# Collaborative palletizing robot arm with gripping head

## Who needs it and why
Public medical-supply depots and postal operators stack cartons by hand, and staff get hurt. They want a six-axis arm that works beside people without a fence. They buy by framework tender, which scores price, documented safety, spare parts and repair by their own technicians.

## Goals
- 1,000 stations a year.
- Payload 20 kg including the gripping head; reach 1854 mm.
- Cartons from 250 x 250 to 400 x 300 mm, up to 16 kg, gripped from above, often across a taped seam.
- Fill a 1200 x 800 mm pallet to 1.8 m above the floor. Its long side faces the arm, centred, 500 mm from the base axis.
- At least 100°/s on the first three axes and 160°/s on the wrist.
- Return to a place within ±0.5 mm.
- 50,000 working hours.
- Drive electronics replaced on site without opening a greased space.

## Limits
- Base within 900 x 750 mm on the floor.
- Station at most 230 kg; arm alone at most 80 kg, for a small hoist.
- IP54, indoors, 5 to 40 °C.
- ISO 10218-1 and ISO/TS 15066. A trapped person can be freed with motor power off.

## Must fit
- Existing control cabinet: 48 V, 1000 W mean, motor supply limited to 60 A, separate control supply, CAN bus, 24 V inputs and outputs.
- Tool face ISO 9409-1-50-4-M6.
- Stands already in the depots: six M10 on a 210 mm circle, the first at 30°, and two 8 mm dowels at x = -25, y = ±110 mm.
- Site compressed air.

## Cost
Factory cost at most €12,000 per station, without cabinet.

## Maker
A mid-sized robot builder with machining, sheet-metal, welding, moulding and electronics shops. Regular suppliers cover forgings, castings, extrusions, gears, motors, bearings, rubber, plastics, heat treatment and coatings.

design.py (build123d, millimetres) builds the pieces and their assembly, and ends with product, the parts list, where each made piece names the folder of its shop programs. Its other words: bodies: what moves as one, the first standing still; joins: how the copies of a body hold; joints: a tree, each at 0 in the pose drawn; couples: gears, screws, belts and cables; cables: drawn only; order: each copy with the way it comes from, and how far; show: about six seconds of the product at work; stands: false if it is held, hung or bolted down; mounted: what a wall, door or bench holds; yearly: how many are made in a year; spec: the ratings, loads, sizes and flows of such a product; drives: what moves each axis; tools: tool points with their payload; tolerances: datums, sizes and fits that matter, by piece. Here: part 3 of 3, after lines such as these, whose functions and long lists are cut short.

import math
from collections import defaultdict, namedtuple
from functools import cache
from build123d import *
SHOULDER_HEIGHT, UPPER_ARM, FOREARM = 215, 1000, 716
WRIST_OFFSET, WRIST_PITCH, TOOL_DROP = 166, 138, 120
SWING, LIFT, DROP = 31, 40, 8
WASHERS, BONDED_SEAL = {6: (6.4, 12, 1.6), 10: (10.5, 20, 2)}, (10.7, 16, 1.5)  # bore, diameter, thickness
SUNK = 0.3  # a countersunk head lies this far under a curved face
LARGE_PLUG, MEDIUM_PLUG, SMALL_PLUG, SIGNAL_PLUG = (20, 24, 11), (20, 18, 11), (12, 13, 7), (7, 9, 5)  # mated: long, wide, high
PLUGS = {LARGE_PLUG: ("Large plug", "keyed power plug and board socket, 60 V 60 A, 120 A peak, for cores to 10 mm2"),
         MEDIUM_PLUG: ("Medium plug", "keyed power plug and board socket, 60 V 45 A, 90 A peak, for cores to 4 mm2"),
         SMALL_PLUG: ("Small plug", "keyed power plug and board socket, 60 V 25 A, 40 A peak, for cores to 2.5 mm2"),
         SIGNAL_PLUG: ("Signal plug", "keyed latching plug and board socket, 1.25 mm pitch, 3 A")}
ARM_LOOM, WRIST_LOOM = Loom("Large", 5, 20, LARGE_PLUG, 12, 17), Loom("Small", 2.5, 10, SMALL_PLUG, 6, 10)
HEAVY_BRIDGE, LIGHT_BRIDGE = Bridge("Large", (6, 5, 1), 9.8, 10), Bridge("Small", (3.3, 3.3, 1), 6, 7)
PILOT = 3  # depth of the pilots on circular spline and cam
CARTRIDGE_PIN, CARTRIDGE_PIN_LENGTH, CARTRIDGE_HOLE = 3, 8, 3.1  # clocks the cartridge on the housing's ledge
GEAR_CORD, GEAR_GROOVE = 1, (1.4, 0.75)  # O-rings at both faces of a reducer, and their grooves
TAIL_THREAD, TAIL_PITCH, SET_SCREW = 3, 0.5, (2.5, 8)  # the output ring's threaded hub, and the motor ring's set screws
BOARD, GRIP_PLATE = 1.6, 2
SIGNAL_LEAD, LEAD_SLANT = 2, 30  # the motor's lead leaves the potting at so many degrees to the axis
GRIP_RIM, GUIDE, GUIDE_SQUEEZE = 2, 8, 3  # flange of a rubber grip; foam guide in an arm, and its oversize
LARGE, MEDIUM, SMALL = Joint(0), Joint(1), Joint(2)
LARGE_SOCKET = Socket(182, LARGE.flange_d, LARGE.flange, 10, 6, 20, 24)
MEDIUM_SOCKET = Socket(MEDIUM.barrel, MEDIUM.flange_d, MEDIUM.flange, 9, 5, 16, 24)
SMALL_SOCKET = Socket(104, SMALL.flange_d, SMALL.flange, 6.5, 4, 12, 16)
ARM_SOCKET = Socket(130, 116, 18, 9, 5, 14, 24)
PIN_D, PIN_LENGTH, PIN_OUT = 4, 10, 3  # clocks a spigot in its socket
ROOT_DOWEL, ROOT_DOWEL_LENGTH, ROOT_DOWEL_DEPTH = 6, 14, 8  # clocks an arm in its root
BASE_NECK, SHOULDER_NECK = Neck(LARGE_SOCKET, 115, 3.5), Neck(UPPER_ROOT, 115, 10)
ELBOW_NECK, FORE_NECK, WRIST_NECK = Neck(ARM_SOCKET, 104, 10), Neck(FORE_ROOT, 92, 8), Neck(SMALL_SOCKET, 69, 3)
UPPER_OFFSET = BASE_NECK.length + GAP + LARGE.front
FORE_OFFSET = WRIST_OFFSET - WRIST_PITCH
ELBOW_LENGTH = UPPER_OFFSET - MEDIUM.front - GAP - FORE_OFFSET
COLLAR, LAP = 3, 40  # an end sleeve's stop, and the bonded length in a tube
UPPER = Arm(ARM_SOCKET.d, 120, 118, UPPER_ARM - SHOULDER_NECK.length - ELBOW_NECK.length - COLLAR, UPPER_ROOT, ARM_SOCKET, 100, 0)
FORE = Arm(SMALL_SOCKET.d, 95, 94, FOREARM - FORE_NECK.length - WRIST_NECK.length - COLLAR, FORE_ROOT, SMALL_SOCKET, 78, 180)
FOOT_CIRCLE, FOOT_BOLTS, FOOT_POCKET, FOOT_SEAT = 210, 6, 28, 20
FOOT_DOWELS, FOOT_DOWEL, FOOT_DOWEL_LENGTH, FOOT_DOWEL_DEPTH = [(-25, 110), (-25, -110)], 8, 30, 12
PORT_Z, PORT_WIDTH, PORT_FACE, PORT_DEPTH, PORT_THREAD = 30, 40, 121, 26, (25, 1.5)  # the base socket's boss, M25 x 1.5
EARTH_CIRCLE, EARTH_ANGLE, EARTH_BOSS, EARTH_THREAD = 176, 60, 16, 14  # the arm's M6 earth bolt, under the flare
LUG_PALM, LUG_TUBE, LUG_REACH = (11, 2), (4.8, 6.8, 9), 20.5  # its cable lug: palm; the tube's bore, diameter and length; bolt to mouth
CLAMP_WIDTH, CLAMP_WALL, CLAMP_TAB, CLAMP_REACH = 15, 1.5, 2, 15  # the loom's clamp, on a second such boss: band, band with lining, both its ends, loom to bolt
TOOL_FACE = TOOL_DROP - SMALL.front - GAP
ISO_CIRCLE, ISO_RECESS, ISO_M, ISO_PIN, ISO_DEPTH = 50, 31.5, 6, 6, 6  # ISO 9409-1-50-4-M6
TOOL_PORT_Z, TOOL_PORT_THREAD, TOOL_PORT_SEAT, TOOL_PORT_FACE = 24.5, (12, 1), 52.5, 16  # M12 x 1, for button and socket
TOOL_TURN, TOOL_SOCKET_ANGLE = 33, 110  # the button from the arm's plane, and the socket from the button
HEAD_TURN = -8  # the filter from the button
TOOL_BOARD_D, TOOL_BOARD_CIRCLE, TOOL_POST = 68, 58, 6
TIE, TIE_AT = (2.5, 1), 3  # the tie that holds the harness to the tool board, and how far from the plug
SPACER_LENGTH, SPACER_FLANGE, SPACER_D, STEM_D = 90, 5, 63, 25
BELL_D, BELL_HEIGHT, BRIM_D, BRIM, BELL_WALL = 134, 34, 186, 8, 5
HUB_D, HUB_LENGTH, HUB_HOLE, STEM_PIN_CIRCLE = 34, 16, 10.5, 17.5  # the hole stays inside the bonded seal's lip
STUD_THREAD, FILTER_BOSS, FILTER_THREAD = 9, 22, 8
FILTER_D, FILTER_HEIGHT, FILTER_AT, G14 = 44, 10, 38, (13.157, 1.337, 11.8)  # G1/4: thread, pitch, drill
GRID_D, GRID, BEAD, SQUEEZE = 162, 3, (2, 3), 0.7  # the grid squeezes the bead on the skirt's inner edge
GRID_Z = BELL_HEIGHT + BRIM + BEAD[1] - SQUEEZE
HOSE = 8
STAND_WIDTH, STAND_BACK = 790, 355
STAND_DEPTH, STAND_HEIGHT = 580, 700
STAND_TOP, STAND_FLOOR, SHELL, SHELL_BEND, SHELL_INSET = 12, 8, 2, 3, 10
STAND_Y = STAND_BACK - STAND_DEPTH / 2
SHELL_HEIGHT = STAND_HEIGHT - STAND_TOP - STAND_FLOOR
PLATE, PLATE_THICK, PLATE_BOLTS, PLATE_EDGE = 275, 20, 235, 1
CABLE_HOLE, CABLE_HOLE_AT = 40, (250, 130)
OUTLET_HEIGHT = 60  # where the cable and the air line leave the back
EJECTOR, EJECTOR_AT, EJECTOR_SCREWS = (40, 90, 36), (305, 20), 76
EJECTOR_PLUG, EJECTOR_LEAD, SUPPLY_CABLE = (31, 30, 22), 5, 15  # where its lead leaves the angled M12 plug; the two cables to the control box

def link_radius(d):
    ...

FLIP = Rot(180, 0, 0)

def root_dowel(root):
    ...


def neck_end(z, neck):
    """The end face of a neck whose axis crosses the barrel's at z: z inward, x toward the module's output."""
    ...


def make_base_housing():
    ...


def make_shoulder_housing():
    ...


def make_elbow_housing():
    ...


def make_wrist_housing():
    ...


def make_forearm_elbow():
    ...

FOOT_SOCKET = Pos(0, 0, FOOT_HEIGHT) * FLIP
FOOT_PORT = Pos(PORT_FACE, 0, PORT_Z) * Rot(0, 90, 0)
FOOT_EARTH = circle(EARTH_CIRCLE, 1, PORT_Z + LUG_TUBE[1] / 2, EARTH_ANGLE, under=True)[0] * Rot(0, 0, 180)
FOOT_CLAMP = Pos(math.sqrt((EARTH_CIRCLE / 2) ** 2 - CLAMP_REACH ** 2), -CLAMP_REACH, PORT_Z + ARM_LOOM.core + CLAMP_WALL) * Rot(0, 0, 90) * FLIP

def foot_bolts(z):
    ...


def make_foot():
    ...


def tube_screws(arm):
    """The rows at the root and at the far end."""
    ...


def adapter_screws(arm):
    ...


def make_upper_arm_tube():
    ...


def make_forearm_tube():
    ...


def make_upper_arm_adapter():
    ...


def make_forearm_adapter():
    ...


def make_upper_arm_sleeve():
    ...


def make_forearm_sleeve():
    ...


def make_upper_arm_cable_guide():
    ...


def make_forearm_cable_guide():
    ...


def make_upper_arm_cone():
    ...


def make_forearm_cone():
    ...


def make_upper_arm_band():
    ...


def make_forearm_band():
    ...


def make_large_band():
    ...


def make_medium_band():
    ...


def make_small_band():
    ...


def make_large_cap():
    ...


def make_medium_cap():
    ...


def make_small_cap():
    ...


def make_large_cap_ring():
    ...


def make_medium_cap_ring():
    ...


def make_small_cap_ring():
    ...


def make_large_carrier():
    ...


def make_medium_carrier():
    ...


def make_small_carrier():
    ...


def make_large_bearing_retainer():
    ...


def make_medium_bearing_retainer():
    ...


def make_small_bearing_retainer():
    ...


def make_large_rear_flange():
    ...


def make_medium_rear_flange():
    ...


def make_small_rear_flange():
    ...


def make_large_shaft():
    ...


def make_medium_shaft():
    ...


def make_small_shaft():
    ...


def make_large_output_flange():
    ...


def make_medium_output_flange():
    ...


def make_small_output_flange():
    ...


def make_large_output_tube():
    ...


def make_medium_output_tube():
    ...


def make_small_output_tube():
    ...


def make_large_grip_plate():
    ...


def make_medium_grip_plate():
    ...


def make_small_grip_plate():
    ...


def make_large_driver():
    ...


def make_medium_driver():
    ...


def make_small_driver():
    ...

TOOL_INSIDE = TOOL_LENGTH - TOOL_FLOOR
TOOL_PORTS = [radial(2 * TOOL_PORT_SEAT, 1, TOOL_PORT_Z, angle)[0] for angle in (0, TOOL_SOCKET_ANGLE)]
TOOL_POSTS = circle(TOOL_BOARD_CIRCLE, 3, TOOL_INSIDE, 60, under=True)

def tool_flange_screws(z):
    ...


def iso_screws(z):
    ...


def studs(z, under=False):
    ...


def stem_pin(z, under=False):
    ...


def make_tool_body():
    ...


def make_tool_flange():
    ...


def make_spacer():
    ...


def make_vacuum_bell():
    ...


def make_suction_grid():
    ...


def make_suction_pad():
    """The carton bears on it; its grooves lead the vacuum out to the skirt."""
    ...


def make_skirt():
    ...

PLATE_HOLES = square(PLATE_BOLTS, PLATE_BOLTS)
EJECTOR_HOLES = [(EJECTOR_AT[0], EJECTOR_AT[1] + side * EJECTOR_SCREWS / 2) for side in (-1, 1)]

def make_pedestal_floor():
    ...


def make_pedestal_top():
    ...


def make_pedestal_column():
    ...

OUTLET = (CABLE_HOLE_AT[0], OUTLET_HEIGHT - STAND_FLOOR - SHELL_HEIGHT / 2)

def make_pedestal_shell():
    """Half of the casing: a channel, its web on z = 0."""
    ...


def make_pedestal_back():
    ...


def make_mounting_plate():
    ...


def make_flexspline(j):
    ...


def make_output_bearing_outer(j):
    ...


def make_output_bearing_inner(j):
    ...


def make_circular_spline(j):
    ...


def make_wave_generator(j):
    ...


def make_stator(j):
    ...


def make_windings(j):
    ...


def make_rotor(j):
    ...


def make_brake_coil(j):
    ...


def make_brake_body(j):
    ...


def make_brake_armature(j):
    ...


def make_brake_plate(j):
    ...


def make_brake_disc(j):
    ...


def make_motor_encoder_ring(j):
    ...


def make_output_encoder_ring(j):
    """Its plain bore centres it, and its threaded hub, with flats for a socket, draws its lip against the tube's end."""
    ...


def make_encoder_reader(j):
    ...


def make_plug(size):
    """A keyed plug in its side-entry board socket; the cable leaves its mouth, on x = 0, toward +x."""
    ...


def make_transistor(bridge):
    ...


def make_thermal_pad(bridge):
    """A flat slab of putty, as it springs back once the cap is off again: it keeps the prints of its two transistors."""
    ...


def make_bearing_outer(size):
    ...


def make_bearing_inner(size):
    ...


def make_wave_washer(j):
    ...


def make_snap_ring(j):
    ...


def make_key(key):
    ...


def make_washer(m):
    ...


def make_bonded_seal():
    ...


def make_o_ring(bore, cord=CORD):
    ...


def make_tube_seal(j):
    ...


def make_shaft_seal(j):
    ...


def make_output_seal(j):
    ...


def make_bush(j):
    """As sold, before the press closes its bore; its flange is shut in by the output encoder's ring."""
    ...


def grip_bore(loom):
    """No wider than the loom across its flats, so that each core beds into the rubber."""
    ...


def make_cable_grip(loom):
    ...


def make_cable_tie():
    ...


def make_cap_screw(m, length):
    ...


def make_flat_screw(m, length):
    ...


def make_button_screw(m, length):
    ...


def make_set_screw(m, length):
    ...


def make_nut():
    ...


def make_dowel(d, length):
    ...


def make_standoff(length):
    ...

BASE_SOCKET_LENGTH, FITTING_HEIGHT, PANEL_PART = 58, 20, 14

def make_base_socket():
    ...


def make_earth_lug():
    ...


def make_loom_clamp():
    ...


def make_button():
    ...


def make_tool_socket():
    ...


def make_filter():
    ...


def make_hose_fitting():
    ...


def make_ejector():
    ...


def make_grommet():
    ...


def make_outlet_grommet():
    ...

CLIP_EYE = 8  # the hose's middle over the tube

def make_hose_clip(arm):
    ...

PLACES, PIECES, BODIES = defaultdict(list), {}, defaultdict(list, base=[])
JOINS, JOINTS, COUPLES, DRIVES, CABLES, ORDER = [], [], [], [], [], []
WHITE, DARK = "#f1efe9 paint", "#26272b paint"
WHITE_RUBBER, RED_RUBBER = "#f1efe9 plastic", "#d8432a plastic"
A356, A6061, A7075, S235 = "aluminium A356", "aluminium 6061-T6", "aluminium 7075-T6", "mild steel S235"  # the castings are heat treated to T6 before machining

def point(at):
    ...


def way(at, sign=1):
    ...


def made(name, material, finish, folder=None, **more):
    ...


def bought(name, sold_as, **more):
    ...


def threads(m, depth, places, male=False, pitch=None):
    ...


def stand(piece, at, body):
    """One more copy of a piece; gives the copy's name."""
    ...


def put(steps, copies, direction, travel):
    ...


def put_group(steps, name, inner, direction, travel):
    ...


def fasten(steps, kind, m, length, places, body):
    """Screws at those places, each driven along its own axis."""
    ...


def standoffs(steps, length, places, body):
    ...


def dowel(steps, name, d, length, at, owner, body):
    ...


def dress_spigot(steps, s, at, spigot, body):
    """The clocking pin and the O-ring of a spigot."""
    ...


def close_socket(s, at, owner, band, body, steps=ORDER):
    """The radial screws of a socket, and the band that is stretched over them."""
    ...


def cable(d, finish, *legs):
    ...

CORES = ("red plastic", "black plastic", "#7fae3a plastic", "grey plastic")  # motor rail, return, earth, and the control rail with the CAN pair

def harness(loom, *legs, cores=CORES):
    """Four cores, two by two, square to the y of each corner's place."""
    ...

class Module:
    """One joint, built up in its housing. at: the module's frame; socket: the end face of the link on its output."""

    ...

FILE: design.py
def plug(size, at, board, body):
    name, sold_as = PLUGS[size]
    copy = stand(bought(name, sold_as, material="PA6", finish="white plastic" if size == SIGNAL_PLUG else "yellow plastic", grams=round(math.prod(size) / 450, 1)), at, body)
    JOINS.append([copy, board, "solder"])  # only the socket is; the plug is crimped to its cores
    return copy


def pedestal():
    """The welded stand (MAG fillets), the mounting plate and the foot."""
    floor = stand(made("Pedestal floor", S235, DARK), Pos(), "base")
    column = stand(made("Pedestal column", S235, DARK), Pos(0, 0, STAND_FLOOR), "base")
    top = stand(made("Pedestal top", S235, DARK), Pos(0, 0, STAND_HEIGHT - STAND_TOP), "base")
    ORDER.append({"put": [floor]})
    put(ORDER, [column], [0, 0, 1], 30)
    put(ORDER, [top], [0, 0, 1], 30)
    JOINS.extend([[column, floor, "weld"], [top, column, "weld"]])
    shells = []
    for name, turn in (("Pedestal shell", 180), ("Pedestal back", 0)):
        at = Pos(0, STAND_Y, STAND_FLOOR + SHELL_HEIGHT / 2) * Rot(0, 0, turn) * Pos(0, STAND_DEPTH / 2 - SHELL_INSET) * Rot(90, 0, 0)
        shell = stand(made(name, S235, DARK), at, "base")
        JOINS.extend([shell, other, "weld"] for other in (floor, top, *shells))
        put(ORDER, [shell], way(at, -1), STAND_DEPTH / 2 + 60)
        shells.append(shell)
    outlet = bought("Outlet grommet", f"snap-in cable bush for a {CABLE_HOLE} mm hole in {SHELL} mm sheet", material="TPE", finish="black rubber", grams=2.5)
    outlet = stand(outlet, at * Pos(*OUTLET) * FLIP, "base")
    put(ORDER, [outlet], way(at, -1), 15)
    JOINS.append([outlet, shell, "snap"])
    plate = stand(made("Mounting plate", S235, "blackened steel"), BASE, "base")
    put(ORDER, [plate], [0, 0, 1], 30)
    fasten(ORDER, "Cap", 12, 20, [BASE * Pos(x, y, -12) for x, y in PLATE_HOLES], "base")
    for x, y in FOOT_DOWELS:  # they stand on the pedestal's top
        dowel(ORDER, "Foot dowel", FOOT_DOWEL, FOOT_DOWEL_LENGTH, BASE * Pos(x, y, -PLATE_THICK), plate, "base")
    foot = stand(made("Foot", A356, WHITE), BASE, "base")
    socket = bought("Base socket", "circular hybrid connector M32 with its plug, M25 x 1.5 panel thread, 60 V 63 A, earth for two cores, control rail and bus", material="brass", finish="brass", grams=240,
                    threads=threads(PORT_THREAD[0], PANEL_PART, [Pos()], True, PORT_THREAD[1]))
    lug, wired = bought("Earth lug", "bare ring terminal 10 mm2, M6", material="copper, tinned", finish="tin", grams=3.6), [{"put": [foot]}]
    put(wired, [stand(socket, BASE * FOOT_PORT, "base")], [1, 0, 0], 20)
    clamp = bought("Loom clamp", f"cushioned cable clamp, P-clip DIN 3016-1, {grip_bore(ARM_LOOM):g} x {CLAMP_WIDTH}, for an M6 bolt", material="zinc steel", finish="zinc steel", grams=9)
    for held, at, thick in ((lug, FOOT_EARTH, LUG_PALM[1]), (clamp, FOOT_CLAMP, CLAMP_TAB)):
        for piece, z in ((held, 0), (bought("Washer M6", "ISO7089 M6"), thick)):
            put(wired, [stand(piece, BASE * at * Pos(0, 0, z), "base")], [0, 0, -1], 40)
        fasten(wired, "Cap", 6, 16, [BASE * at * Pos(0, 0, thick + WASHERS[6][2])], "base")
    put_group(ORDER, "foot", wired, [0, 0, 1], 30)
    put(ORDER, [stand(bought("Washer M10", "ISO7089 M10"), BASE * p, "base") for p in foot_bolts(FOOT_SEAT)], [0, 0, 1], 30)
    fasten(ORDER, "Cap", 10, 35, [BASE * p for p in foot_bolts(FOOT_SEAT + WASHERS[10][2])], "base")
    grommet = stand(bought("Grommet", f"rubber cable bush for a {CABLE_HOLE} mm hole", material="rubber EPDM", finish="black rubber", grams=8), Pos(*CABLE_HOLE_AT, STAND_HEIGHT), "base")
    JOINS.append([grommet, top, "press"])
    ejector = bought("Ejector", "compact vacuum ejector with 24 V valves, suction valve open without current, silencer and vacuum switch, 180 l/min, with its five-pole M12 plug", material="PA6-GF30", finish="black plastic", grams=190)
    put(ORDER, [grommet, stand(ejector, Pos(*EJECTOR_AT, STAND_HEIGHT), "base")], [0, 0, 1], 20)
    fasten(ORDER, "Cap", 4, 14, [Pos(x, y, STAND_HEIGHT + 6) for x, y in EJECTOR_HOLES], "base")
    return foot


def link(name, arm, root, owner, body):
    """The adapter is dowelled and bolted into its root on flange sealant; then the tube, with its sleeve, is bonded and screwed to it, and the cone slides down over the bolts."""
    at, s = root * FLIP, arm.socket
    end = at * Pos(0, 0, arm.length + COLLAR) * Rot(0, 0, arm.turn)
    tube = stand(made(name + " tube", A6061, WHITE), at, body)
    adapter, sleeve = stand(made(name + " adapter", A6061, "aluminium"), at, body), stand(made(name + " sleeve", A6061, "aluminium"), end, body)
    root_row, end_row = ([at * p * Pos(0, 0, -SUNK) for p in row] for row in tube_screws(arm))
    rooted, steps = [{"put": [adapter]}], [{"put": [tube]}]
    put(steps, [sleeve], way(at), LAP + 10)
    fasten(steps, "Flat", s.m, s.screw, end_row, body)
    dress_spigot(steps, s, end, sleeve, body)
    for holder, place, group in ((adapter, at * Pos(0, 0, GUIDE) * FLIP, rooted), (sleeve, end * Pos(0, 0, -GUIDE), steps)):
        guide = stand(made(name + " cable guide", "foam", "black rubber"), place, body)
        JOINS.append([guide, holder, "press"])
        put(group, [guide], way(place), 40)
    dowel(ORDER, "Root dowel", ROOT_DOWEL, ROOT_DOWEL_LENGTH, root * root_dowel(arm.root) * Pos(0, 0, -ROOT_DOWEL_LENGTH / 2), owner, body)
    put_group(ORDER, name + " root", rooted, way(at), 30)
    fasten(ORDER, "Cap", arm.root.m, arm.root.screw, [at * p for p in adapter_screws(arm)], body)
    put_group(ORDER, name, steps, way(at), LAP + 10)
    fasten(ORDER, "Flat", s.m, s.screw, root_row, body)
    cone = stand(made(name + " cone", "rubber EPDM", "#6b675f plastic"), at, body)
    put(ORDER, [cone], way(at), arm.length + 40)
    JOINS.extend([[adapter, tube, "glue"], [sleeve, tube, "glue"], [cone, tube, "press"]])  # the cone is stretched onto the tube
    return tube


def tool_end():
    """Tool body with its flange, board, button and socket."""
    ahead, behind = way(TOOL), way(TOOL, -1)
    shell, flange = stand(made("Tool body", A6061, "aluminium"), TOOL, "tool"), stand(made("Tool flange", A7075, "dark grey anodised aluminium"), TOOL, "tool")
    steps = [{"put": [shell]}]
    put(steps, [flange], ahead, 10)
    fasten(steps, "Cap", 4, 12, [TOOL * p for p in tool_flange_screws(TOOL_INSIDE)], "tool")
    thread = threads(TOOL_PORT_THREAD[0], PANEL_PART, [Pos()], True, TOOL_PORT_THREAD[1])
    button = bought("Guiding button", "panel push button M12 x 1, momentary, 24 V 0.1 A, IP65", material="aluminium", finish="black plastic", grams=6, threads=thread)
    socket = bought("Tool socket", "circular connector, M12 panel socket, 8 poles, 30 V 2 A", material="brass", finish="nickel", grams=12, threads=thread)
    for piece, port in zip((button, socket), TOOL_PORTS):
        put(steps, [stand(piece, TOOL * port, "tool")], way(TOOL * port), 20)
    standoffs(steps, TOOL_POST, [TOOL * p for p in TOOL_POSTS], "tool")
    board = stand(made("Tool board", "FR4", "green"), TOOL_BOARD, "tool")
    fitted = [{"put": [board]}]
    put(fitted, [plug(WRIST_LOOM.plug, TOOL_BOARD * TOOL_PLUG, board, "tool")], behind, 10)
    put(fitted, [plug(SIGNAL_PLUG, TOOL_BOARD * at, board, "tool") for at in TOOL_SIGNAL_PLUGS], behind, 10)
    tie = stand(bought("Cable tie", f"cable tie {TIE[0]} x 100", material="PA6", finish="black plastic", grams=0.1), TOOL_BOARD * TOOL_PLUG * Pos(TIE_AT, 0, -BOARD), "tool")
    JOINS.append([tie, board, "tie"])
    fitted.append({"put": [tie], "in_place": "tied"})
    put_group(steps, "tool board", fitted, behind, 40)
    fasten(steps, "Cap", 3, 5, [TOOL * p * Pos(0, 0, TOOL_POST + BOARD) for p in TOOL_POSTS], "tool")
    for at, port in zip(TOOL_SIGNAL_PLUGS, TOOL_PORTS):
        mouth, back = TOOL_BOARD * at * Pos(0, 0, SIGNAL_PLUG[2] / 2), TOOL * port * Pos(0, 0, -PANEL_PART)
        cable(SIGNAL_LEAD, "grey rubber", *[("tool", p) for p in (mouth, mouth * Pos(-TOOL_MOUTH[1], 0, 3), back * Pos(0, 0, -3), back)])
    put_group(ORDER, "tool end", steps, ahead, 30)
    return shell, flange

def vacuum_head():
    at, down, up = TOOL * Pos(0, 0, TOOL_FACE), way(TOOL), way(TOOL, -1)
    spacer = stand(made("Spacer", A7075, "dark grey anodised aluminium"), at, "tool")
    pinned = [{"put": [spacer]}]
    dowel(pinned, "Tool dowel", ISO_PIN, 2 * SPACER_FLANGE, at * Pos(ISO_CIRCLE / 2, 0, SPACER_FLANGE) * FLIP, spacer, "tool")
    dowel(pinned, "Clocking pin", PIN_D, PIN_LENGTH, HEAD * stem_pin(PILOT - PIN_LENGTH / 2), spacer, "tool")
    put_group(ORDER, "spacer", pinned, down, 15)
    fasten(ORDER, "Button", ISO_M, 16, [at * p for p in iso_screws(SPACER_FLANGE)], "tool")
    put(ORDER, [stand(made("Vacuum bell", A356, "#ece5d3 paint"), HEAD, "tool")], down, 15)
    seal = bought("Bonded seal", "bonded seal M10, 10.7 x 16 x 1.5, nitrile, 400 bar", material="zinc steel", finish="zinc steel", grams=1)
    put(ORDER, [stand(seal, HEAD * Pos(0, 0, HUB_LENGTH), "tool")], down, 35)
    fasten(ORDER, "Cap", 10, 35, [HEAD * Pos(0, 0, HUB_LENGTH + BONDED_SEAL[2])], "tool")
    put(ORDER, [stand(made("Skirt", "silicone", "#4fb877 plastic"), HEAD * Pos(0, 0, BELL_HEIGHT + BRIM), "tool")], down, 15)
    grid = stand(made("Suction grid", "aluminium 5052-H32", "aluminium"), HEAD * Pos(0, 0, GRID_Z), "tool")
    cushion, padded = stand(made("Suction pad", "rubber NBR", "black rubber"), HEAD * Pos(0, 0, GRID_Z + GRID), "tool"), [{"put": [grid]}]
    JOINS.append([cushion, grid, "glue"])
    put(padded, [cushion], down, 10)
    put_group(ORDER, "suction grid", padded, down, 35)
    fasten(ORDER, "Button", 6, 60, [HEAD * p for p in studs(GRID_Z + GRID)], "tool")  # sealed in the crown's threads, and locked by the nuts
    put(ORDER, [stand(bought("Washer M6", "ISO7089 M6"), HEAD * p, "tool") for p in studs(0, under=True)], up, 20)
    put(ORDER, [stand(bought("Nut M6", "ISO4032 M6"), HEAD * p, "tool") for p in studs(-WASHERS[6][2], under=True)], up, 20)
    strainer = bought("Vacuum filter", "flat in-line vacuum filter, G1/4 both ends, with face seal", material="PA6", finish="#e9d9ac plastic", grams=16,
                      threads=threads(G14[0], FILTER_THREAD, [Pos()], True, G14[1]) + threads(G14[0], FILTER_HEIGHT - 1.5, [Pos(0, 0, FILTER_HEIGHT)], False, G14[1]))
    fitting = bought("Hose fitting", "push-in fitting, brass, G1/4 with face seal, for an 8 mm hose", material="brass", finish="brass", grams=20, threads=threads(G14[0], 6, [Pos()], True, G14[1]))
    put(ORDER, [stand(strainer, FILTER, "tool")], up, 12)
    put(ORDER, [stand(fitting, FILTER * Pos(0, 0, FILTER_HEIGHT), "tool")], up, 12)


def hose_clip(name, arm, frame, offset, x, angle, tube, body):
    """A clip on a tube, at that angle from the top toward the arm's inner side; gives two corners for the hose."""
    at = frame * Pos(x, -offset, 0) * Rot(-angle, 0, 0) * Plane((0, 0, 0), x_dir=(0, 0, 1), z_dir=(1, 0, 0)).location
    clip = stand(bought(name + " hose clip", f"self-adhesive clip for an {HOSE} mm hose, on a {arm.d} mm tube", material="PA6", finish=WHITE_RUBBER, grams=2), at, body)
    JOINS.append([clip, tube, "glue"])
    put(ORDER, [clip], way(at * Rot(0, 90, 0)), 20)
    return [(body, at * Pos(arm.d / 2 + CLIP_EYE, 0, z), 60) for z in (-45, 45)]


def frame(origin, x, z, j):
    """A module's frame, from the point where its neck's axis crosses its own."""
    return Plane(origin, x_dir=x, z_dir=z).location * Pos(0, 0, -j.neck)


# The links' frames: x along the link, y toward the arm's inner side.
BASE = Pos(0, 0, STAND_HEIGHT + PLATE_THICK)
SHOULDER = BASE * Rot(0, 0, SWING - 90) * Pos(0, 0, SHOULDER_HEIGHT)
UPPER_LINK = SHOULDER * Rot(0, -LIFT, 0)
FORE_LINK = UPPER_LINK * Pos(UPPER_ARM, 0, 0) * Rot(0, LIFT + DROP, 0)
WRIST_LINK = FORE_LINK * Pos(FOREARM, -WRIST_OFFSET, 0) * Rot(0, -DROP, 0)
ELBOW = FORE_LINK * Plane((0, -FORE_OFFSET - ELBOW_LENGTH, 0), x_dir=(1, 0, 0), z_dir=(0, 1, 0)).location
AT = [SHOULDER * frame((0, 0, 0), (0, -1, 0), (0, 0, -1), LARGE), UPPER_LINK * frame((0, -UPPER_OFFSET, 0), (1, 0, 0), (0, 1, 0), LARGE),
      UPPER_LINK * frame((UPPER_ARM, -UPPER_OFFSET, 0), (-1, 0, 0), (0, 1, 0), MEDIUM), FORE_LINK * frame((FOREARM, -FORE_OFFSET, 0), (-1, 0, 0), (0, -1, 0), SMALL),
      WRIST_LINK * frame((0, 0, 0), (0, 1, 0), (1, 0, 0), SMALL), WRIST_LINK * frame((WRIST_PITCH, 0, 0), (-1, 0, 0), (0, 0, -1), SMALL)]
TOOL = AT[5] * Pos(0, 0, SMALL.socket) * Rot(0, 0, 180 + TOOL_TURN)
TOOL_BOARD = TOOL * Pos(0, 0, TOOL_INSIDE - TOOL_POST) * FLIP
TOOL_PLUG_ANGLE, TOOL_MOUTH = -60, (18, -12)  # all three sockets face the open end; a lead's lies so far out and to the side of its notch
TOOL_PLUG = Rot(0, 0, TOOL_PLUG_ANGLE) * Pos(-WRIST_LOOM.bend - 2 * TIE_AT, 0, BOARD)
TIE_HOLES = [(TOOL_PLUG * Pos(TIE_AT, side * (WRIST_LOOM.core + TIE[1] / 2), -BOARD)).position for side in (-1, 1)]
TOOL_SIGNAL_PLUGS = [Rot(0, 0, -angle) * Pos(*TOOL_MOUTH, BOARD) * Rot(0, 0, 90) for angle in (0, TOOL_SOCKET_ANGLE)]
HEAD = TOOL * Pos(0, 0, TOOL_FACE + SPACER_LENGTH) * Rot(0, 0, HEAD_TURN)
FILTER = HEAD * Pos(FILTER_AT, 0, 0) * FLIP
TOOL_NOTCHES = [(-angle, 28, 8) for angle in (0, TOOL_SOCKET_ANGLE)]


def make_tool_board():
    with BuildPart() as part:
        with BuildSketch():
            Circle(TOOL_BOARD_D / 2)
            with PolarLocations(TOOL_BOARD_CIRCLE / 2, 3, 60):
                Circle(1.6, mode=Mode.SUBTRACT)
            with Locations(*TIE_HOLES):
                Circle(1.6, mode=Mode.SUBTRACT)
            for angle, at, width in TOOL_NOTCHES:
                with PolarLocations(at + 15, 1, angle):
                    SlotCenterToCenter(30, width, mode=Mode.SUBTRACT)
        extrude(amount=BOARD)
    return part.part


def travel(low, high, posed):
    return [low - posed, high - posed]


def way_out(x):
    """The last corners of a line that drops through the pedestal and leaves its back."""
    return Pos(x, CABLE_HOLE_AT[1], OUTLET_HEIGHT), Pos(x, STAND_BACK, OUTLET_HEIGHT)


def band(name, finish=WHITE_RUBBER, folder=None):
    return made(name, "silicone", finish, folder)


foot = pedestal()
j1 = Module("J1 base", LARGE, LARGE_SOCKET, BASE_NECK, "Base housing", AT[0], BASE * FOOT_SOCKET, "shoulder", "base", travel(-175, 175, SWING), carried=True)
j2 = Module("J2 shoulder", LARGE, LARGE_SOCKET, SHOULDER_NECK, "Shoulder housing", AT[1], j1.neck_end, "upper arm", "shoulder", travel(-265, 85, LIFT - 180), carried=True)
put_group(j1.steps, j2.name, j2.steps, j2.behind, 40)  # joined on the bench, where the lowest screws are free
close_socket(LARGE_SOCKET, j1.neck_end, j1.shell, band("Large band"), "shoulder", j1.steps)
put_group(ORDER, j1.name, j1.steps, j1.behind, 40)
close_socket(LARGE_SOCKET, BASE * FOOT_SOCKET, foot, band("Large band"), "base")
upper_tube = link("Upper arm", UPPER, j2.neck_end, j2.shell, "upper arm")

j3 = Module("J3 elbow", MEDIUM, MEDIUM_SOCKET, ELBOW_NECK, "Elbow housing", AT[2], ELBOW, "upper arm", "forearm", travel(-160, 160, LIFT + DROP))
put_group(ORDER, j3.name, j3.steps, way(j3.neck_end), 40)
close_socket(ARM_SOCKET, j3.neck_end, j3.shell, band("Upper arm band"), "upper arm")
elbow = stand(made("Forearm elbow", A356, WHITE), ELBOW, "forearm")
put(ORDER, [elbow], way(ELBOW), 40)
close_socket(MEDIUM_SOCKET, ELBOW, elbow, band("Medium band"), "forearm")
fore_tube = link("Forearm", FORE, ELBOW * neck_end(ELBOW_LENGTH, FORE_NECK), elbow, "forearm")

wrist_necks = [at * neck_end(SMALL.neck, WRIST_NECK) for at in AT[4:]]
j4 = Module("J4 wrist 1", SMALL, SMALL_SOCKET, WRIST_NECK, "Wrist housing", AT[3], wrist_necks[0], "forearm", "wrist 1", travel(-265, 85, DROP - 90))
j5 = Module("J5 wrist 2", SMALL, SMALL_SOCKET, WRIST_NECK, "Wrist housing", AT[4], wrist_necks[1], "wrist 1", "wrist 2", travel(-175, 175, 90))
j6 = Module("J6 wrist 3", SMALL, SMALL_SOCKET, WRIST_NECK, "Wrist housing", AT[5], TOOL, "wrist 2", "tool", travel(-175, 175, 0))
for wrist, cover in ((j4, "Forearm band"), (j5, "Small band"), (j6, "Small band")):
    put_group(ORDER, wrist.name, wrist.steps, way(wrist.neck_end), 30)
    close_socket(SMALL_SOCKET, wrist.neck_end, wrist.shell, band(cover), wrist.body)
tool_body, tool_flange = tool_end()
close_socket(SMALL_SOCKET, TOOL, tool_body, band("Small band grey", "#b9bcc2 plastic", "Small band"), "tool")
MODULES = (j1, j2, j3, j4, j5, j6)
for module in MODULES:
    module.electronics()
    module.close(RED_RUBBER if module in (j2, j3, j4) else WHITE_RUBBER)
vacuum_head()

# The harness, from the base socket through every joint to the tool board. Its cores have no common jacket and lie loose from one grip
# to the next: half a turn of a joint is spread over 50 core diameters or more, and none of it reaches a board.
harness(ARM_LOOM, ("base", BASE * FOOT_PORT * Pos(0, 0, -PANEL_PART)), ("base", BASE * Pos(0, 0, PORT_Z), 35), *j1.from_output())
strap = 1.9 * ARM_LOOM.core  # beside that loom and its clamp, a second core runs from the socket's earth contact to the foot's bolt
cable(ARM_LOOM.core, CORES[2], ("base", BASE * FOOT_PORT * Pos(0, strap, -PANEL_PART)),
      ("base", BASE * Pos(strap / math.tan(math.radians(EARTH_ANGLE)), strap, PORT_Z), ARM_LOOM.bend), ("base", BASE * FOOT_EARTH * Pos(LUG_REACH, 0, LUG_TUBE[1] / 2)))
harness(ARM_LOOM, *j1.from_neck()[::-1], *j2.from_output())
harness(ARM_LOOM, *j2.from_neck()[::-1], *j3.from_neck())
harness(WRIST_LOOM, *j3.from_output()[::-1], ("forearm", ELBOW * Pos(0, 0, ELBOW_LENGTH), 50), *j4.from_neck())
harness(WRIST_LOOM, *j4.from_output()[::-1], *j5.from_neck())
harness(WRIST_LOOM, *j5.from_output()[::-1], *j6.from_neck())
tool_mouth = TOOL_BOARD * TOOL_PLUG * Pos(0, 0, WRIST_LOOM.plug[2] / 2)
harness(WRIST_LOOM, *j6.from_output()[::-1], ("tool", tool_mouth * Pos(WRIST_LOOM.bend + 2 * TIE_AT, 0, 0)), ("tool", tool_mouth))

# Outside: the arm's cable and the ejector's lead from the control box, the air supply, and the vacuum hose with its slack at base, elbow and wrist.
hole_x, hole_y = CABLE_HOLE_AT
outlet, ports = BASE * FOOT_PORT * Pos(0, 0, BASE_SOCKET_LENGTH), Pos(*EJECTOR_AT, STAND_HEIGHT + EJECTOR[2])
cable(SUPPLY_CABLE, "#a8322a rubber", *[("base", at) for at in (outlet, BASE * Pos(hole_x - 8, 0, PORT_Z), BASE * Pos(hole_x - 8, hole_y, PORT_Z), *way_out(hole_x - 8))])
cable(HOSE, "#e8e8ee plastic", *[("base", at) for at in (ports * Pos(0, 16, 0), ports * Pos(0, 16, 40), Pos(hole_x + 11, hole_y, STAND_HEIGHT + EJECTOR[2] + 40), *way_out(hole_x + 11))])
valves = Pos(*EJECTOR_AT, STAND_HEIGHT) * Pos(*EJECTOR_PLUG)
round_behind = [Pos(x, y, valves.position.Z) for x, y in ((valves.position.X, hole_y + 50), (hole_x + 3, hole_y + 50), (hole_x + 3, hole_y))]
cable(EJECTOR_LEAD, "black rubber", *[("base", at) for at in (valves, *round_behind, *way_out(hole_x + 3))])
wrist_centre, inlet = WRIST_LINK * Pos(WRIST_PITCH, 0, 0), FILTER * Pos(0, 0, FILTER_HEIGHT + FITTING_HEIGHT)
cable(HOSE, "#e8e8ee plastic", ("base", ports * Pos(0, -16, 0)), ("base", ports * Pos(0, -16, 60), 40), ("base", BASE * Pos(60, 270, 40), 90), ("shoulder", SHOULDER * Pos(-160, -60, -120), 70),
      ("shoulder", SHOULDER * Pos(-130, -170, 70), 70), ("upper arm", UPPER_LINK * Pos(90, -185, 115), 70),
      *hose_clip("Upper arm", UPPER, UPPER_LINK, UPPER_OFFSET, 300, 35, upper_tube, "upper arm"), *hose_clip("Upper arm", UPPER, UPPER_LINK, UPPER_OFFSET, 640, 35, upper_tube, "upper arm"),
      ("upper arm", UPPER_LINK * Pos(746, -100, 62), 60), ("upper arm", UPPER_LINK * Pos(810, 90, 60), 60), ("forearm", FORE_LINK * Pos(-30, 100, 58), 60),
      *hose_clip("Forearm", FORE, FORE_LINK, FORE_OFFSET, 190, 20, fore_tube, "forearm"), *hose_clip("Forearm", FORE, FORE_LINK, FORE_OFFSET, 470, 10, fore_tube, "forearm"),
      ("wrist 1", wrist_centre * Pos(-120, 140, 82), 80), ("wrist 2", wrist_centre * Pos(12, 188, 78), 36), ("wrist 2", wrist_centre * Pos(56, 79, -7), 150),
      ("tool", wrist_centre * Pos(72, -12, -84), 80), ("tool", inlet * Pos(0, 0, 28), 60), ("tool", inlet * Pos(0, 0, -14)))


def reach(seconds, swing=0, out=0, up=0, turn=0, tilt=0):
    x = UPPER_ARM * math.cos(math.radians(LIFT)) + FOREARM * math.cos(math.radians(DROP)) + out
    z = UPPER_ARM * math.sin(math.radians(LIFT)) - FOREARM * math.sin(math.radians(DROP)) + up
    bend = math.acos((x * x + z * z - UPPER_ARM ** 2 - FOREARM ** 2) / (2 * UPPER_ARM * FOREARM))
    raised = math.degrees(math.atan2(z, x) + math.atan2(FOREARM * math.sin(bend), UPPER_ARM + FOREARM * math.cos(bend))) - LIFT
    bent = math.degrees(bend) - LIFT - DROP
    angles = (swing, raised, bent, bent - raised, tilt, turn)
    return {"move": {module.name: round(angle, 1) for module, angle in zip(MODULES, angles)}, "seconds": seconds}


PALLET = dict(swing=-55, out=-350, turn=-155)
SHOW = [reach(0.7, up=-130, turn=22), reach(1, out=-60, up=180, turn=22), reach(1.7, up=180, **PALLET), reach(1, up=-220, **PALLET), reach(0.7, up=-60, tilt=25, **PALLET), reach(1.6)]


def link_fit(s, at, size):
    """The band of a socket's bore or of its spigot, opposite the clocking pin; at: the socket's end face."""
    r = s.bore / 2 if size == "H7" else link_radius(s.bore)
    return {"features": [{"at": point(at * Pos(-r, 0, s.row)), "size": size}]}


SOCKETS = {"Foot": (LARGE_SOCKET, FOOT_SOCKET), "Base housing": (LARGE_SOCKET, neck_end(LARGE.neck, BASE_NECK)), "Elbow housing": (ARM_SOCKET, neck_end(MEDIUM.neck, ELBOW_NECK)),
           "Forearm elbow": (MEDIUM_SOCKET, Pos()), "Wrist housing": (SMALL_SOCKET, neck_end(SMALL.neck, WRIST_NECK)), "Tool body": (SMALL_SOCKET, Pos())}
SPIGOTS = {"Large output flange": (LARGE_SOCKET, Pos(0, 0, LARGE.socket)), "Medium output flange": (MEDIUM_SOCKET, Pos(0, 0, MEDIUM.socket)),
           "Small output flange": (SMALL_SOCKET, Pos(0, 0, SMALL.socket)), "Upper arm sleeve": (ARM_SOCKET, Pos()), "Forearm sleeve": (SMALL_SOCKET, Pos())}
TOLERANCES = {name: link_fit(s, at, size) for size, ends in (("H7", SOCKETS), ("h6", SPIGOTS)) for name, (s, at) in ends.items()}


def copies(name, piece):
    return [at * piece for at in PLACES[name]]


if __name__ == "__main__":
    assembly = Compound(children=[
        *copies("Pedestal floor", make_pedestal_floor()),  # Pedestal floor
        *copies("Pedestal column", make_pedestal_column()),  # Pedestal column
        *copies("Pedestal top", make_pedestal_top()),  # Pedestal top
        *copies("Pedestal shell", make_pedestal_shell()),  # Pedestal shell
        *copies("Pedestal back", make_pedestal_back()),  # Pedestal back
        *copies("Mounting plate", make_mounting_plate()),  # Mounting plate
        *copies("Foot", make_foot()),  # Foot
        *copies("Base housing", make_base_housing()),  # Base housing
        *copies("Large carrier", make_large_carrier()),  # Large carrier
        *copies("Large bearing retainer", make_large_bearing_retainer()),  # Large bearing retainer
        *copies("Large shaft", make_large_shaft()),  # Large shaft
        *copies("Large rear flange", make_large_rear_flange()),  # Large rear flange
        *copies("Large output flange", make_large_output_flange()),  # Large output flange
        *copies("Large output tube", make_large_output_tube()),  # Large output tube
        *copies("Large grip plate", make_large_grip_plate()),  # Large grip plate
        *copies("Large driver", make_large_driver()),  # Large driver
        *copies("Large band", make_large_band()),  # Large band
        *copies("Shoulder housing", make_shoulder_housing()),  # Shoulder housing
        *copies("Upper arm tube", make_upper_arm_tube()),  # Upper arm tube
        *copies("Upper arm adapter", make_upper_arm_adapter()),  # Upper arm adapter
        *copies("Upper arm sleeve", make_upper_arm_sleeve()),  # Upper arm sleeve
        *copies("Upper arm cable guide", make_upper_arm_cable_guide()),  # Upper arm cable guide
        *copies("Upper arm cone", make_upper_arm_cone()),  # Upper arm cone
        *copies("Elbow housing", make_elbow_housing()),  # Elbow housing
        *copies("Medium carrier", make_medium_carrier()),  # Medium carrier
        *copies("Medium bearing retainer", make_medium_bearing_retainer()),  # Medium bearing retainer
        *copies("Medium shaft", make_medium_shaft()),  # Medium shaft
        *copies("Medium rear flange", make_medium_rear_flange()),  # Medium rear flange
        *copies("Medium output flange", make_medium_output_flange()),  # Medium output flange
        *copies("Medium output tube", make_medium_output_tube()),  # Medium output tube
        *copies("Medium grip plate", make_medium_grip_plate()),  # Medium grip plate
        *copies("Medium driver", make_medium_driver()),  # Medium driver
        *copies("Upper arm band", make_upper_arm_band()),  # Upper arm band
        *copies("Forearm elbow", make_forearm_elbow()),  # Forearm elbow
        *copies("Medium band", make_medium_band()),  # Medium band
        *copies("Forearm tube", make_forearm_tube()),  # Forearm tube
        *copies("Forearm adapter", make_forearm_adapter()),  # Forearm adapter
        *copies("Forearm sleeve", make_forearm_sleeve()),  # Forearm sleeve
        *copies("Forearm cable guide", make_forearm_cable_guide()),  # Forearm cable guide
        *copies("Forearm cone", make_forearm_cone()),  # Forearm cone
        *copies("Wrist housing", make_wrist_housing()),  # Wrist housing
        *copies("Small carrier", make_small_carrier()),  # Small carrier
        *copies("Small bearing retainer", make_small_bearing_retainer()),  # Small bearing retainer
        *copies("Small shaft", make_small_shaft()),  # Small shaft
        *copies("Small rear flange", make_small_rear_flange()),  # Small rear flange
        *copies("Small output flange", make_small_output_flange()),  # Small output flange
        *copies("Small output tube", make_small_output_tube()),  # Small output tube
        *copies("Small grip plate", make_small_grip_plate()),  # Small grip plate
        *copies("Small driver", make_small_driver()),  # Small driver
        *copies("Forearm band", make_forearm_band()),  # Forearm band
        *copies("Small band", make_small_band()),  # Small band
        *copies("Tool body", make_tool_body()),  # Tool body
        *copies("Tool flange", make_tool_flange()),  # Tool flange
        *copies("Tool board", make_tool_board()),  # Tool board
        *copies("Small band grey", make_small_band()),  # Small band grey
        *copies("Large cap", make_large_cap()),  # Large cap
        *copies("Large cap ring", make_large_cap_ring()),  # Large cap ring
        *copies("Large cap ring red", make_large_cap_ring()),  # Large cap ring red
        *copies("Medium cap", make_medium_cap()),  # Medium cap
        *copies("Medium cap ring red", make_medium_cap_ring()),  # Medium cap ring red
        *copies("Small cap", make_small_cap()),  # Small cap
        *copies("Small cap ring red", make_small_cap_ring()),  # Small cap ring red
        *copies("Small cap ring", make_small_cap_ring()),  # Small cap ring
        *copies("Spacer", make_spacer()),  # Spacer
        *copies("Vacuum bell", make_vacuum_bell()),  # Vacuum bell
        *copies("Skirt", make_skirt()),  # Skirt
        *copies("Suction grid", make_suction_grid()),  # Suction grid
        *copies("Suction pad", make_suction_pad()),  # Suction pad
        *copies("Outlet grommet", make_outlet_grommet()),  # Outlet grommet
        *copies("Foot dowel", make_dowel(FOOT_DOWEL, FOOT_DOWEL_LENGTH)),  # Foot dowel
        *copies("Washer M10", make_washer(10)),  # Washer M10
        *copies("Base socket", make_base_socket()),  # Base socket
        *copies("Earth lug", make_earth_lug()),  # Earth lug
        *copies("Loom clamp", make_loom_clamp()),  # Loom clamp
        *copies("Grommet", make_grommet()),  # Grommet
        *copies("Ejector", make_ejector()),  # Ejector
        *copies("Large stator", make_stator(LARGE)),  # Large stator
        *copies("Large windings", make_windings(LARGE)),  # Large windings
        *copies("Large rotor", make_rotor(LARGE)),  # Large rotor
        *copies("Large bush", make_bush(LARGE)),  # Large bush
        *copies("Large shaft seal", make_shaft_seal(LARGE)),  # Large shaft seal
        *copies("Bearing 50 outer ring", make_bearing_outer((50, 65))),  # Bearing 50 outer ring
        *copies("Bearing 50 inner ring", make_bearing_inner((50, 65))),  # Bearing 50 inner ring
        *copies("Bearing 45 outer ring", make_bearing_outer((45, 58))),  # Bearing 45 outer ring
        *copies("Bearing 45 inner ring", make_bearing_inner((45, 58))),  # Bearing 45 inner ring
        *copies("Large wave washer", make_wave_washer(LARGE)),  # Large wave washer
        *copies("Large snap ring", make_snap_ring(LARGE)),  # Large snap ring
        *copies("Large brake key", make_key(LARGE.key)),  # Large brake key
        *copies("Large brake body", make_brake_body(LARGE)),  # Large brake body
        *copies("Large brake coil", make_brake_coil(LARGE)),  # Large brake coil
        *copies("Large brake armature", make_brake_armature(LARGE)),  # Large brake armature
        *copies("Large brake plate", make_brake_plate(LARGE)),  # Large brake plate
        *copies("Large brake disc", make_brake_disc(LARGE)),  # Large brake disc
        *copies("Large flexspline", make_flexspline(LARGE)),  # Large flexspline
        *copies("Large circular spline", make_circular_spline(LARGE)),  # Large circular spline
        *copies("Large wave generator", make_wave_generator(LARGE)),  # Large wave generator
        *copies("Large output bearing outer ring", make_output_bearing_outer(LARGE)),  # Large output bearing outer ring
        *copies("Large output bearing inner ring", make_output_bearing_inner(LARGE)),  # Large output bearing inner ring
        *copies("Large output seal", make_output_seal(LARGE)),  # Large output seal
        *copies("Large tube seal", make_tube_seal(LARGE)),  # Large tube seal
        *copies("O-ring 149", make_o_ring(LARGE.hat_ring, GEAR_CORD)),  # O-ring 149
        *copies("O-ring 117", make_o_ring(LARGE.spline_ring, GEAR_CORD)),  # O-ring 117
        *copies("Clocking pin", make_dowel(PIN_D, PIN_LENGTH)),  # Clocking pin
        *copies("Cartridge pin", make_dowel(CARTRIDGE_PIN, CARTRIDGE_PIN_LENGTH)),  # Cartridge pin
        *copies("Root dowel", make_dowel(ROOT_DOWEL, ROOT_DOWEL_LENGTH)),  # Root dowel
        *copies("O-ring 160", make_o_ring(160)),  # O-ring 160
        *copies("Large cable grip", make_cable_grip(ARM_LOOM)),  # Large cable grip
        *copies("Large transistor", make_transistor(HEAVY_BRIDGE)),  # Large transistor
        *copies("Large thermal pad", make_thermal_pad(HEAVY_BRIDGE)),  # Large thermal pad
        *copies("Large motor encoder ring", make_motor_encoder_ring(LARGE)),  # Large motor encoder ring
        *copies("Large output encoder ring", make_output_encoder_ring(LARGE)),  # Large output encoder ring
        *copies("Standoff 35", make_standoff(35)),  # Standoff 35
        *copies("Large encoder reader", make_encoder_reader(LARGE)),  # Large encoder reader
        *copies("Standoff 18", make_standoff(18)),  # Standoff 18
        *copies("Standoff 12", make_standoff(12)),  # Standoff 12
        *copies("Large plug", make_plug(LARGE_PLUG)),  # Large plug
        *copies("Signal plug", make_plug(SIGNAL_PLUG)),  # Signal plug
        *copies("O-ring 112", make_o_ring(112)),  # O-ring 112
        *copies("Medium stator", make_stator(MEDIUM)),  # Medium stator
        *copies("Medium windings", make_windings(MEDIUM)),  # Medium windings
        *copies("Medium rotor", make_rotor(MEDIUM)),  # Medium rotor
        *copies("Medium bush", make_bush(MEDIUM)),  # Medium bush
        *copies("Medium shaft seal", make_shaft_seal(MEDIUM)),  # Medium shaft seal
        *copies("Bearing 35 outer ring", make_bearing_outer((35, 47))),  # Bearing 35 outer ring
        *copies("Bearing 35 inner ring", make_bearing_inner((35, 47))),  # Bearing 35 inner ring
        *copies("Medium wave washer", make_wave_washer(MEDIUM)),  # Medium wave washer
        *copies("Medium snap ring", make_snap_ring(MEDIUM)),  # Medium snap ring
        *copies("Medium brake key", make_key(MEDIUM.key)),  # Medium brake key
        *copies("Medium brake body", make_brake_body(MEDIUM)),  # Medium brake body
        *copies("Medium brake coil", make_brake_coil(MEDIUM)),  # Medium brake coil
        *copies("Medium brake armature", make_brake_armature(MEDIUM)),  # Medium brake armature
        *copies("Medium brake plate", make_brake_plate(MEDIUM)),  # Medium brake plate
        *copies("Medium brake disc", make_brake_disc(MEDIUM)),  # Medium brake disc
        *copies("Medium flexspline", make_flexspline(MEDIUM)),  # Medium flexspline
        *copies("Medium circular spline", make_circular_spline(MEDIUM)),  # Medium circular spline
        *copies("Medium wave generator", make_wave_generator(MEDIUM)),  # Medium wave generator
        *copies("Medium output bearing outer ring", make_output_bearing_outer(MEDIUM)),  # Medium output bearing outer ring
        *copies("Medium output bearing inner ring", make_output_bearing_inner(MEDIUM)),  # Medium output bearing inner ring
        *copies("Medium output seal", make_output_seal(MEDIUM)),  # Medium output seal
        *copies("Medium tube seal", make_tube_seal(MEDIUM)),  # Medium tube seal
        *copies("O-ring 115", make_o_ring(MEDIUM.hat_ring, GEAR_CORD)),  # O-ring 115
        *copies("O-ring 84", make_o_ring(MEDIUM.spline_ring, GEAR_CORD)),  # O-ring 84
        *copies("O-ring 128", make_o_ring(128)),  # O-ring 128
        *copies("Medium motor encoder ring", make_motor_encoder_ring(MEDIUM)),  # Medium motor encoder ring
        *copies("Medium output encoder ring", make_output_encoder_ring(MEDIUM)),  # Medium output encoder ring
        *copies("Medium encoder reader", make_encoder_reader(MEDIUM)),  # Medium encoder reader
        *copies("Medium plug", make_plug(MEDIUM_PLUG)),  # Medium plug
        *copies("O-ring 88", make_o_ring(88)),  # O-ring 88
        *copies("Small stator", make_stator(SMALL)),  # Small stator
        *copies("Small windings", make_windings(SMALL)),  # Small windings
        *copies("Small rotor", make_rotor(SMALL)),  # Small rotor
        *copies("Small bush", make_bush(SMALL)),  # Small bush
        *copies("Small shaft seal", make_shaft_seal(SMALL)),  # Small shaft seal
        *copies("Bearing 30 outer ring", make_bearing_outer((30, 42))),  # Bearing 30 outer ring
        *copies("Bearing 30 inner ring", make_bearing_inner((30, 42))),  # Bearing 30 inner ring
        *copies("Bearing 25 outer ring", make_bearing_outer((25, 37))),  # Bearing 25 outer ring
        *copies("Bearing 25 inner ring", make_bearing_inner((25, 37))),  # Bearing 25 inner ring
        *copies("Small wave washer", make_wave_washer(SMALL)),  # Small wave washer
        *copies("Small snap ring", make_snap_ring(SMALL)),  # Small snap ring
        *copies("Small brake key", make_key(SMALL.key)),  # Small brake key
        *copies("Small brake body", make_brake_body(SMALL)),  # Small brake body
        *copies("Small brake coil", make_brake_coil(SMALL)),  # Small brake coil
        *copies("Small brake armature", make_brake_armature(SMALL)),  # Small brake armature
        *copies("Small brake plate", make_brake_plate(SMALL)),  # Small brake plate
        *copies("Small brake disc", make_brake_disc(SMALL)),  # Small brake disc
        *copies("Small flexspline", make_flexspline(SMALL)),  # Small flexspline
        *copies("Small circular spline", make_circular_spline(SMALL)),  # Small circular spline
        *copies("Small wave generator", make_wave_generator(SMALL)),  # Small wave generator
        *copies("Small output bearing outer ring", make_output_bearing_outer(SMALL)),  # Small output bearing outer ring
        *copies("Small output bearing inner ring", make_output_bearing_inner(SMALL)),  # Small output bearing inner ring
        *copies("Small output seal", make_output_seal(SMALL)),  # Small output seal
        *copies("Small tube seal", make_tube_seal(SMALL)),  # Small tube seal
        *copies("O-ring 75", make_o_ring(SMALL.hat_ring, GEAR_CORD)),  # O-ring 75
        *copies("O-ring 54", make_o_ring(SMALL.spline_ring, GEAR_CORD)),  # O-ring 54
        *copies("Small cable grip", make_cable_grip(WRIST_LOOM)),  # Small cable grip
        *copies("Small transistor", make_transistor(LIGHT_BRIDGE)),  # Small transistor
        *copies("Small thermal pad", make_thermal_pad(LIGHT_BRIDGE)),  # Small thermal pad
        *copies("Small motor encoder ring", make_motor_encoder_ring(SMALL)),  # Small motor encoder ring
        *copies("Small output encoder ring", make_output_encoder_ring(SMALL)),  # Small output encoder ring
        *copies("Standoff 30", make_standoff(30)),  # Standoff 30
        *copies("Small encoder reader", make_encoder_reader(SMALL)),  # Small encoder reader
        *copies("Standoff 6", make_standoff(6)),  # Standoff 6
        *copies("Small plug", make_plug(SMALL_PLUG)),  # Small plug
        *copies("Cable tie", make_cable_tie()),  # Cable tie
        *copies("Guiding button", make_button()),  # Guiding button
        *copies("Tool socket", make_tool_socket()),  # Tool socket
        *copies("O-ring 166", make_o_ring(166)),  # O-ring 166
        *copies("O-ring 130", make_o_ring(130)),  # O-ring 130
        *copies("O-ring 86", make_o_ring(86)),  # O-ring 86
        *copies("Tool dowel", make_dowel(ISO_PIN, 2 * SPACER_FLANGE)),  # Tool dowel
        *copies("Bonded seal", make_bonded_seal()),  # Bonded seal
        *copies("Washer M6", make_washer(6)),  # Washer M6
        *copies("Nut M6", make_nut()),  # Nut M6
        *copies("Vacuum filter", make_filter()),  # Vacuum filter
        *copies("Hose fitting", make_hose_fitting()),  # Hose fitting
        *copies("Upper arm hose clip", make_hose_clip(UPPER)),  # Upper arm hose clip
        *copies("Forearm hose clip", make_hose_clip(FORE)),  # Forearm hose clip
        *copies("Cap screw M12x20", make_cap_screw(12, 20)),  # Cap screw M12x20
        *copies("Cap screw M10x35", make_cap_screw(10, 35)),  # Cap screw M10x35
        *copies("Cap screw M4x14", make_cap_screw(4, 14)),  # Cap screw M4x14
        *copies("Cap screw M5x20", make_cap_screw(5, 20)),  # Cap screw M5x20
        *copies("Cap screw M4x30", make_cap_screw(4, 30)),  # Cap screw M4x30
        *copies("Cap screw M6x60", make_cap_screw(6, 60)),  # Cap screw M6x60
        *copies("Cap screw M4x16", make_cap_screw(4, 16)),  # Cap screw M4x16
        *copies("Cap screw M6x35", make_cap_screw(6, 35)),  # Cap screw M6x35
        *copies("Cap screw M3x5", make_cap_screw(3, 5)),  # Cap screw M3x5
        *copies("Cap screw M3x6", make_cap_screw(3, 6)),  # Cap screw M3x6
        *copies("Set screw M2.5x8", make_set_screw(*SET_SCREW)),  # Set screw M2.5x8
        *copies("Flat screw M6x20", make_flat_screw(6, 20)),  # Flat screw M6x20
        *copies("Flat screw M5x14", make_flat_screw(5, 14)),  # Flat screw M5x14
        *copies("Cap screw M6x20", make_cap_screw(6, 20)),  # Cap screw M6x20
        *copies("Cap screw M4x18", make_cap_screw(4, 18)),  # Cap screw M4x18
        *copies("Cap screw M3x25", make_cap_screw(3, 25)),  # Cap screw M3x25
        *copies("Cap screw M5x45", make_cap_screw(5, 45)),  # Cap screw M5x45
        *copies("Cap screw M5x30", make_cap_screw(5, 30)),  # Cap screw M5x30
        *copies("Flat screw M5x16", make_flat_screw(5, 16)),  # Flat screw M5x16
        *copies("Flat screw M4x12", make_flat_screw(4, 12)),  # Flat screw M4x12
        *copies("Cap screw M5x16", make_cap_screw(5, 16)),  # Cap screw M5x16
        *copies("Cap screw M3x16", make_cap_screw(3, 16)),  # Cap screw M3x16
        *copies("Cap screw M3x30", make_cap_screw(3, 30)),  # Cap screw M3x30
        *copies("Cap screw M2.5x8", make_cap_screw(2.5, 8)),  # Cap screw M2.5x8

        *copies("Cap screw M3x22", make_cap_screw(3, 22)),  # Cap screw M3x22
        *copies("Cap screw M4x12", make_cap_screw(4, 12)),  # Cap screw M4x12
        *copies("Flat screw M3x8", make_flat_screw(3, 8)),  # Flat screw M3x8
        *copies("Flat screw M2.5x6", make_flat_screw(2.5, 6)),  # Flat screw M2.5x6
        *copies("Cap screw M6x16", make_cap_screw(6, 16)),  # Cap screw M6x16
        *copies("Button screw M3x6", make_button_screw(3, 6)),  # Button screw M3x6
        *copies("Button screw M6x16", make_button_screw(6, 16)),  # Button screw M6x16
        *copies("Button screw M6x60", make_button_screw(6, 60)),  # Button screw M6x60
    ])

product = {
    "name": "Palletizing collaborative robot arm, six axes, 20 kg, 1854 mm",
    "yearly": 1000,
    "pieces": PIECES,
    "bodies": BODIES,
    "joins": JOINS,
    "tolerances": TOLERANCES,
    "joints": JOINTS,  # the arm's own ranges; on this pedestal the controller's safety planes keep it off the top plate
    "couples": COUPLES,
    # rated: the lesser of the reducer's highest mean torque and what the motor gives through it. Stretched level with the full payload, the
    # shoulder holds 724 of its 744 N m and has 346 left to its peak, 2.9 rad/s2. Each brake stays under its reducer's momentary torque.
    # All of the shoulder's torque tilts J1's bearing: 1075 N m at the peak and 1215 as the brake closes, of the 1250 that it may run under.
    # Its 8 mm rollers on a 145 circle bear about 80 kN at rest, and 1215 N m load them with 17 kN.
    "drives": DRIVES,
    # The payload counts the head. In any attitude its centre lies within 100 mm of the flange; a carton on the vacuum head hangs further
    # out, so it is carried plumb, tilted 20 degrees at most, and the head tilts further only once it has let go.
    "tools": [{"on": tool_flange, "at": point(TOOL * Pos(0, 0, TOOL_FACE)), "payload_kg": 20}],
    # Supply, from the control box through the base socket. Motor rail: 48 V, 20 A mean, limited to 60 A, which the planner shares among the
    # axes; the box holds its 63 A fuse, two contactors and the braking resistor. Control rail: 48 V 3 A behind a 4 A fuse, never cut by a stop.
    # The stop button has the drives halt the arm and close the brakes, and then opens the contactors (stop category 1). With them open, a
    # hold-to-run key opens one brake at a time while the driver shorts that motor, so that one person can ease the arm away.
    # Each driver makes 12 V 0.5 A (gates) and 3.3 V 0.4 A (logic, encoders) from the control rail, and gives its motor 37 A (large), 19 A
    # (medium) or 7 A (small), and 53, 31 or 12 A at the reducer's peak. Its heat goes through the cap into the housing.
    # Harness, fine-stranded ETFE cores: motor rail, return, earth, and one that holds the control rail and the CAN pair. 10 mm2 from the
    # socket to J1, J2 and J3, then, behind the 25 A slow fuse on J3's driver, 2.5 mm2 to J4, J5, J6 and the tool board, which ends the bus.
    # Motor leads, ETFE too: 6 mm2 (large), 4 mm2 (medium) and 1 mm2 (small), 7 A/mm2 at most at the rated current.
    # Earth is bolted to the foot, and bears the whole rail all along the arm: its contacts are as large as the rail's, and on each board pours on
    # four layers join them and the screw that earths the housing. The box ties the return to earth, and opens its contactors when current flows there.
    # Each joint has two processors that check each other; each has its own crystal, CAN port and encoder (grey lead), and can alone take the
    # torque off and close the brake. The motor hangs on three half bridges and its thermistor on an input (four loose cores); the brake hangs on
    # two low-side switches in series (red lead) and closes without power.
    # Tool board: 24 V 1.5 A, two outputs and two inputs to the tool socket, and an input for the guiding button (grey leads). It has a 2 A
    # fuse of its own; an electronic fuse, which the processor switches and reads, limits the socket to 1.6 A; both outputs protect themselves.
    # The ejector's valves and vacuum switch hang on the control box's own 24 V inputs and outputs (black lead), so that a stop keeps the vacuum.
    "cables": CABLES,
    "order": ORDER,  # each length of the harness is threaded before its two links are joined, and the pedestal is coated after welding
    "show": SHOW,
    "mounted": ["Pedestal floor-1"],  # by four M12 floor anchors, which belong to the site
    "stands": False,
    "spec": {"grams": 203300, "volts": 48, "watts": 1000, "ip": 54, "mates": [[tool_flange, f"PCD {ISO_CIRCLE}"], [foot, f"PCD {FOOT_CIRCLE}"]],
             "flows": [{"of": "air", "bar": 0.8, "in": point(HEAD * Pos(0, 0, GRID_Z + GRID / 2)), "out": point(inlet * Pos(0, 0, -2)), "bore": 5}]},  # suction: 0.8 bar under the room's air
}
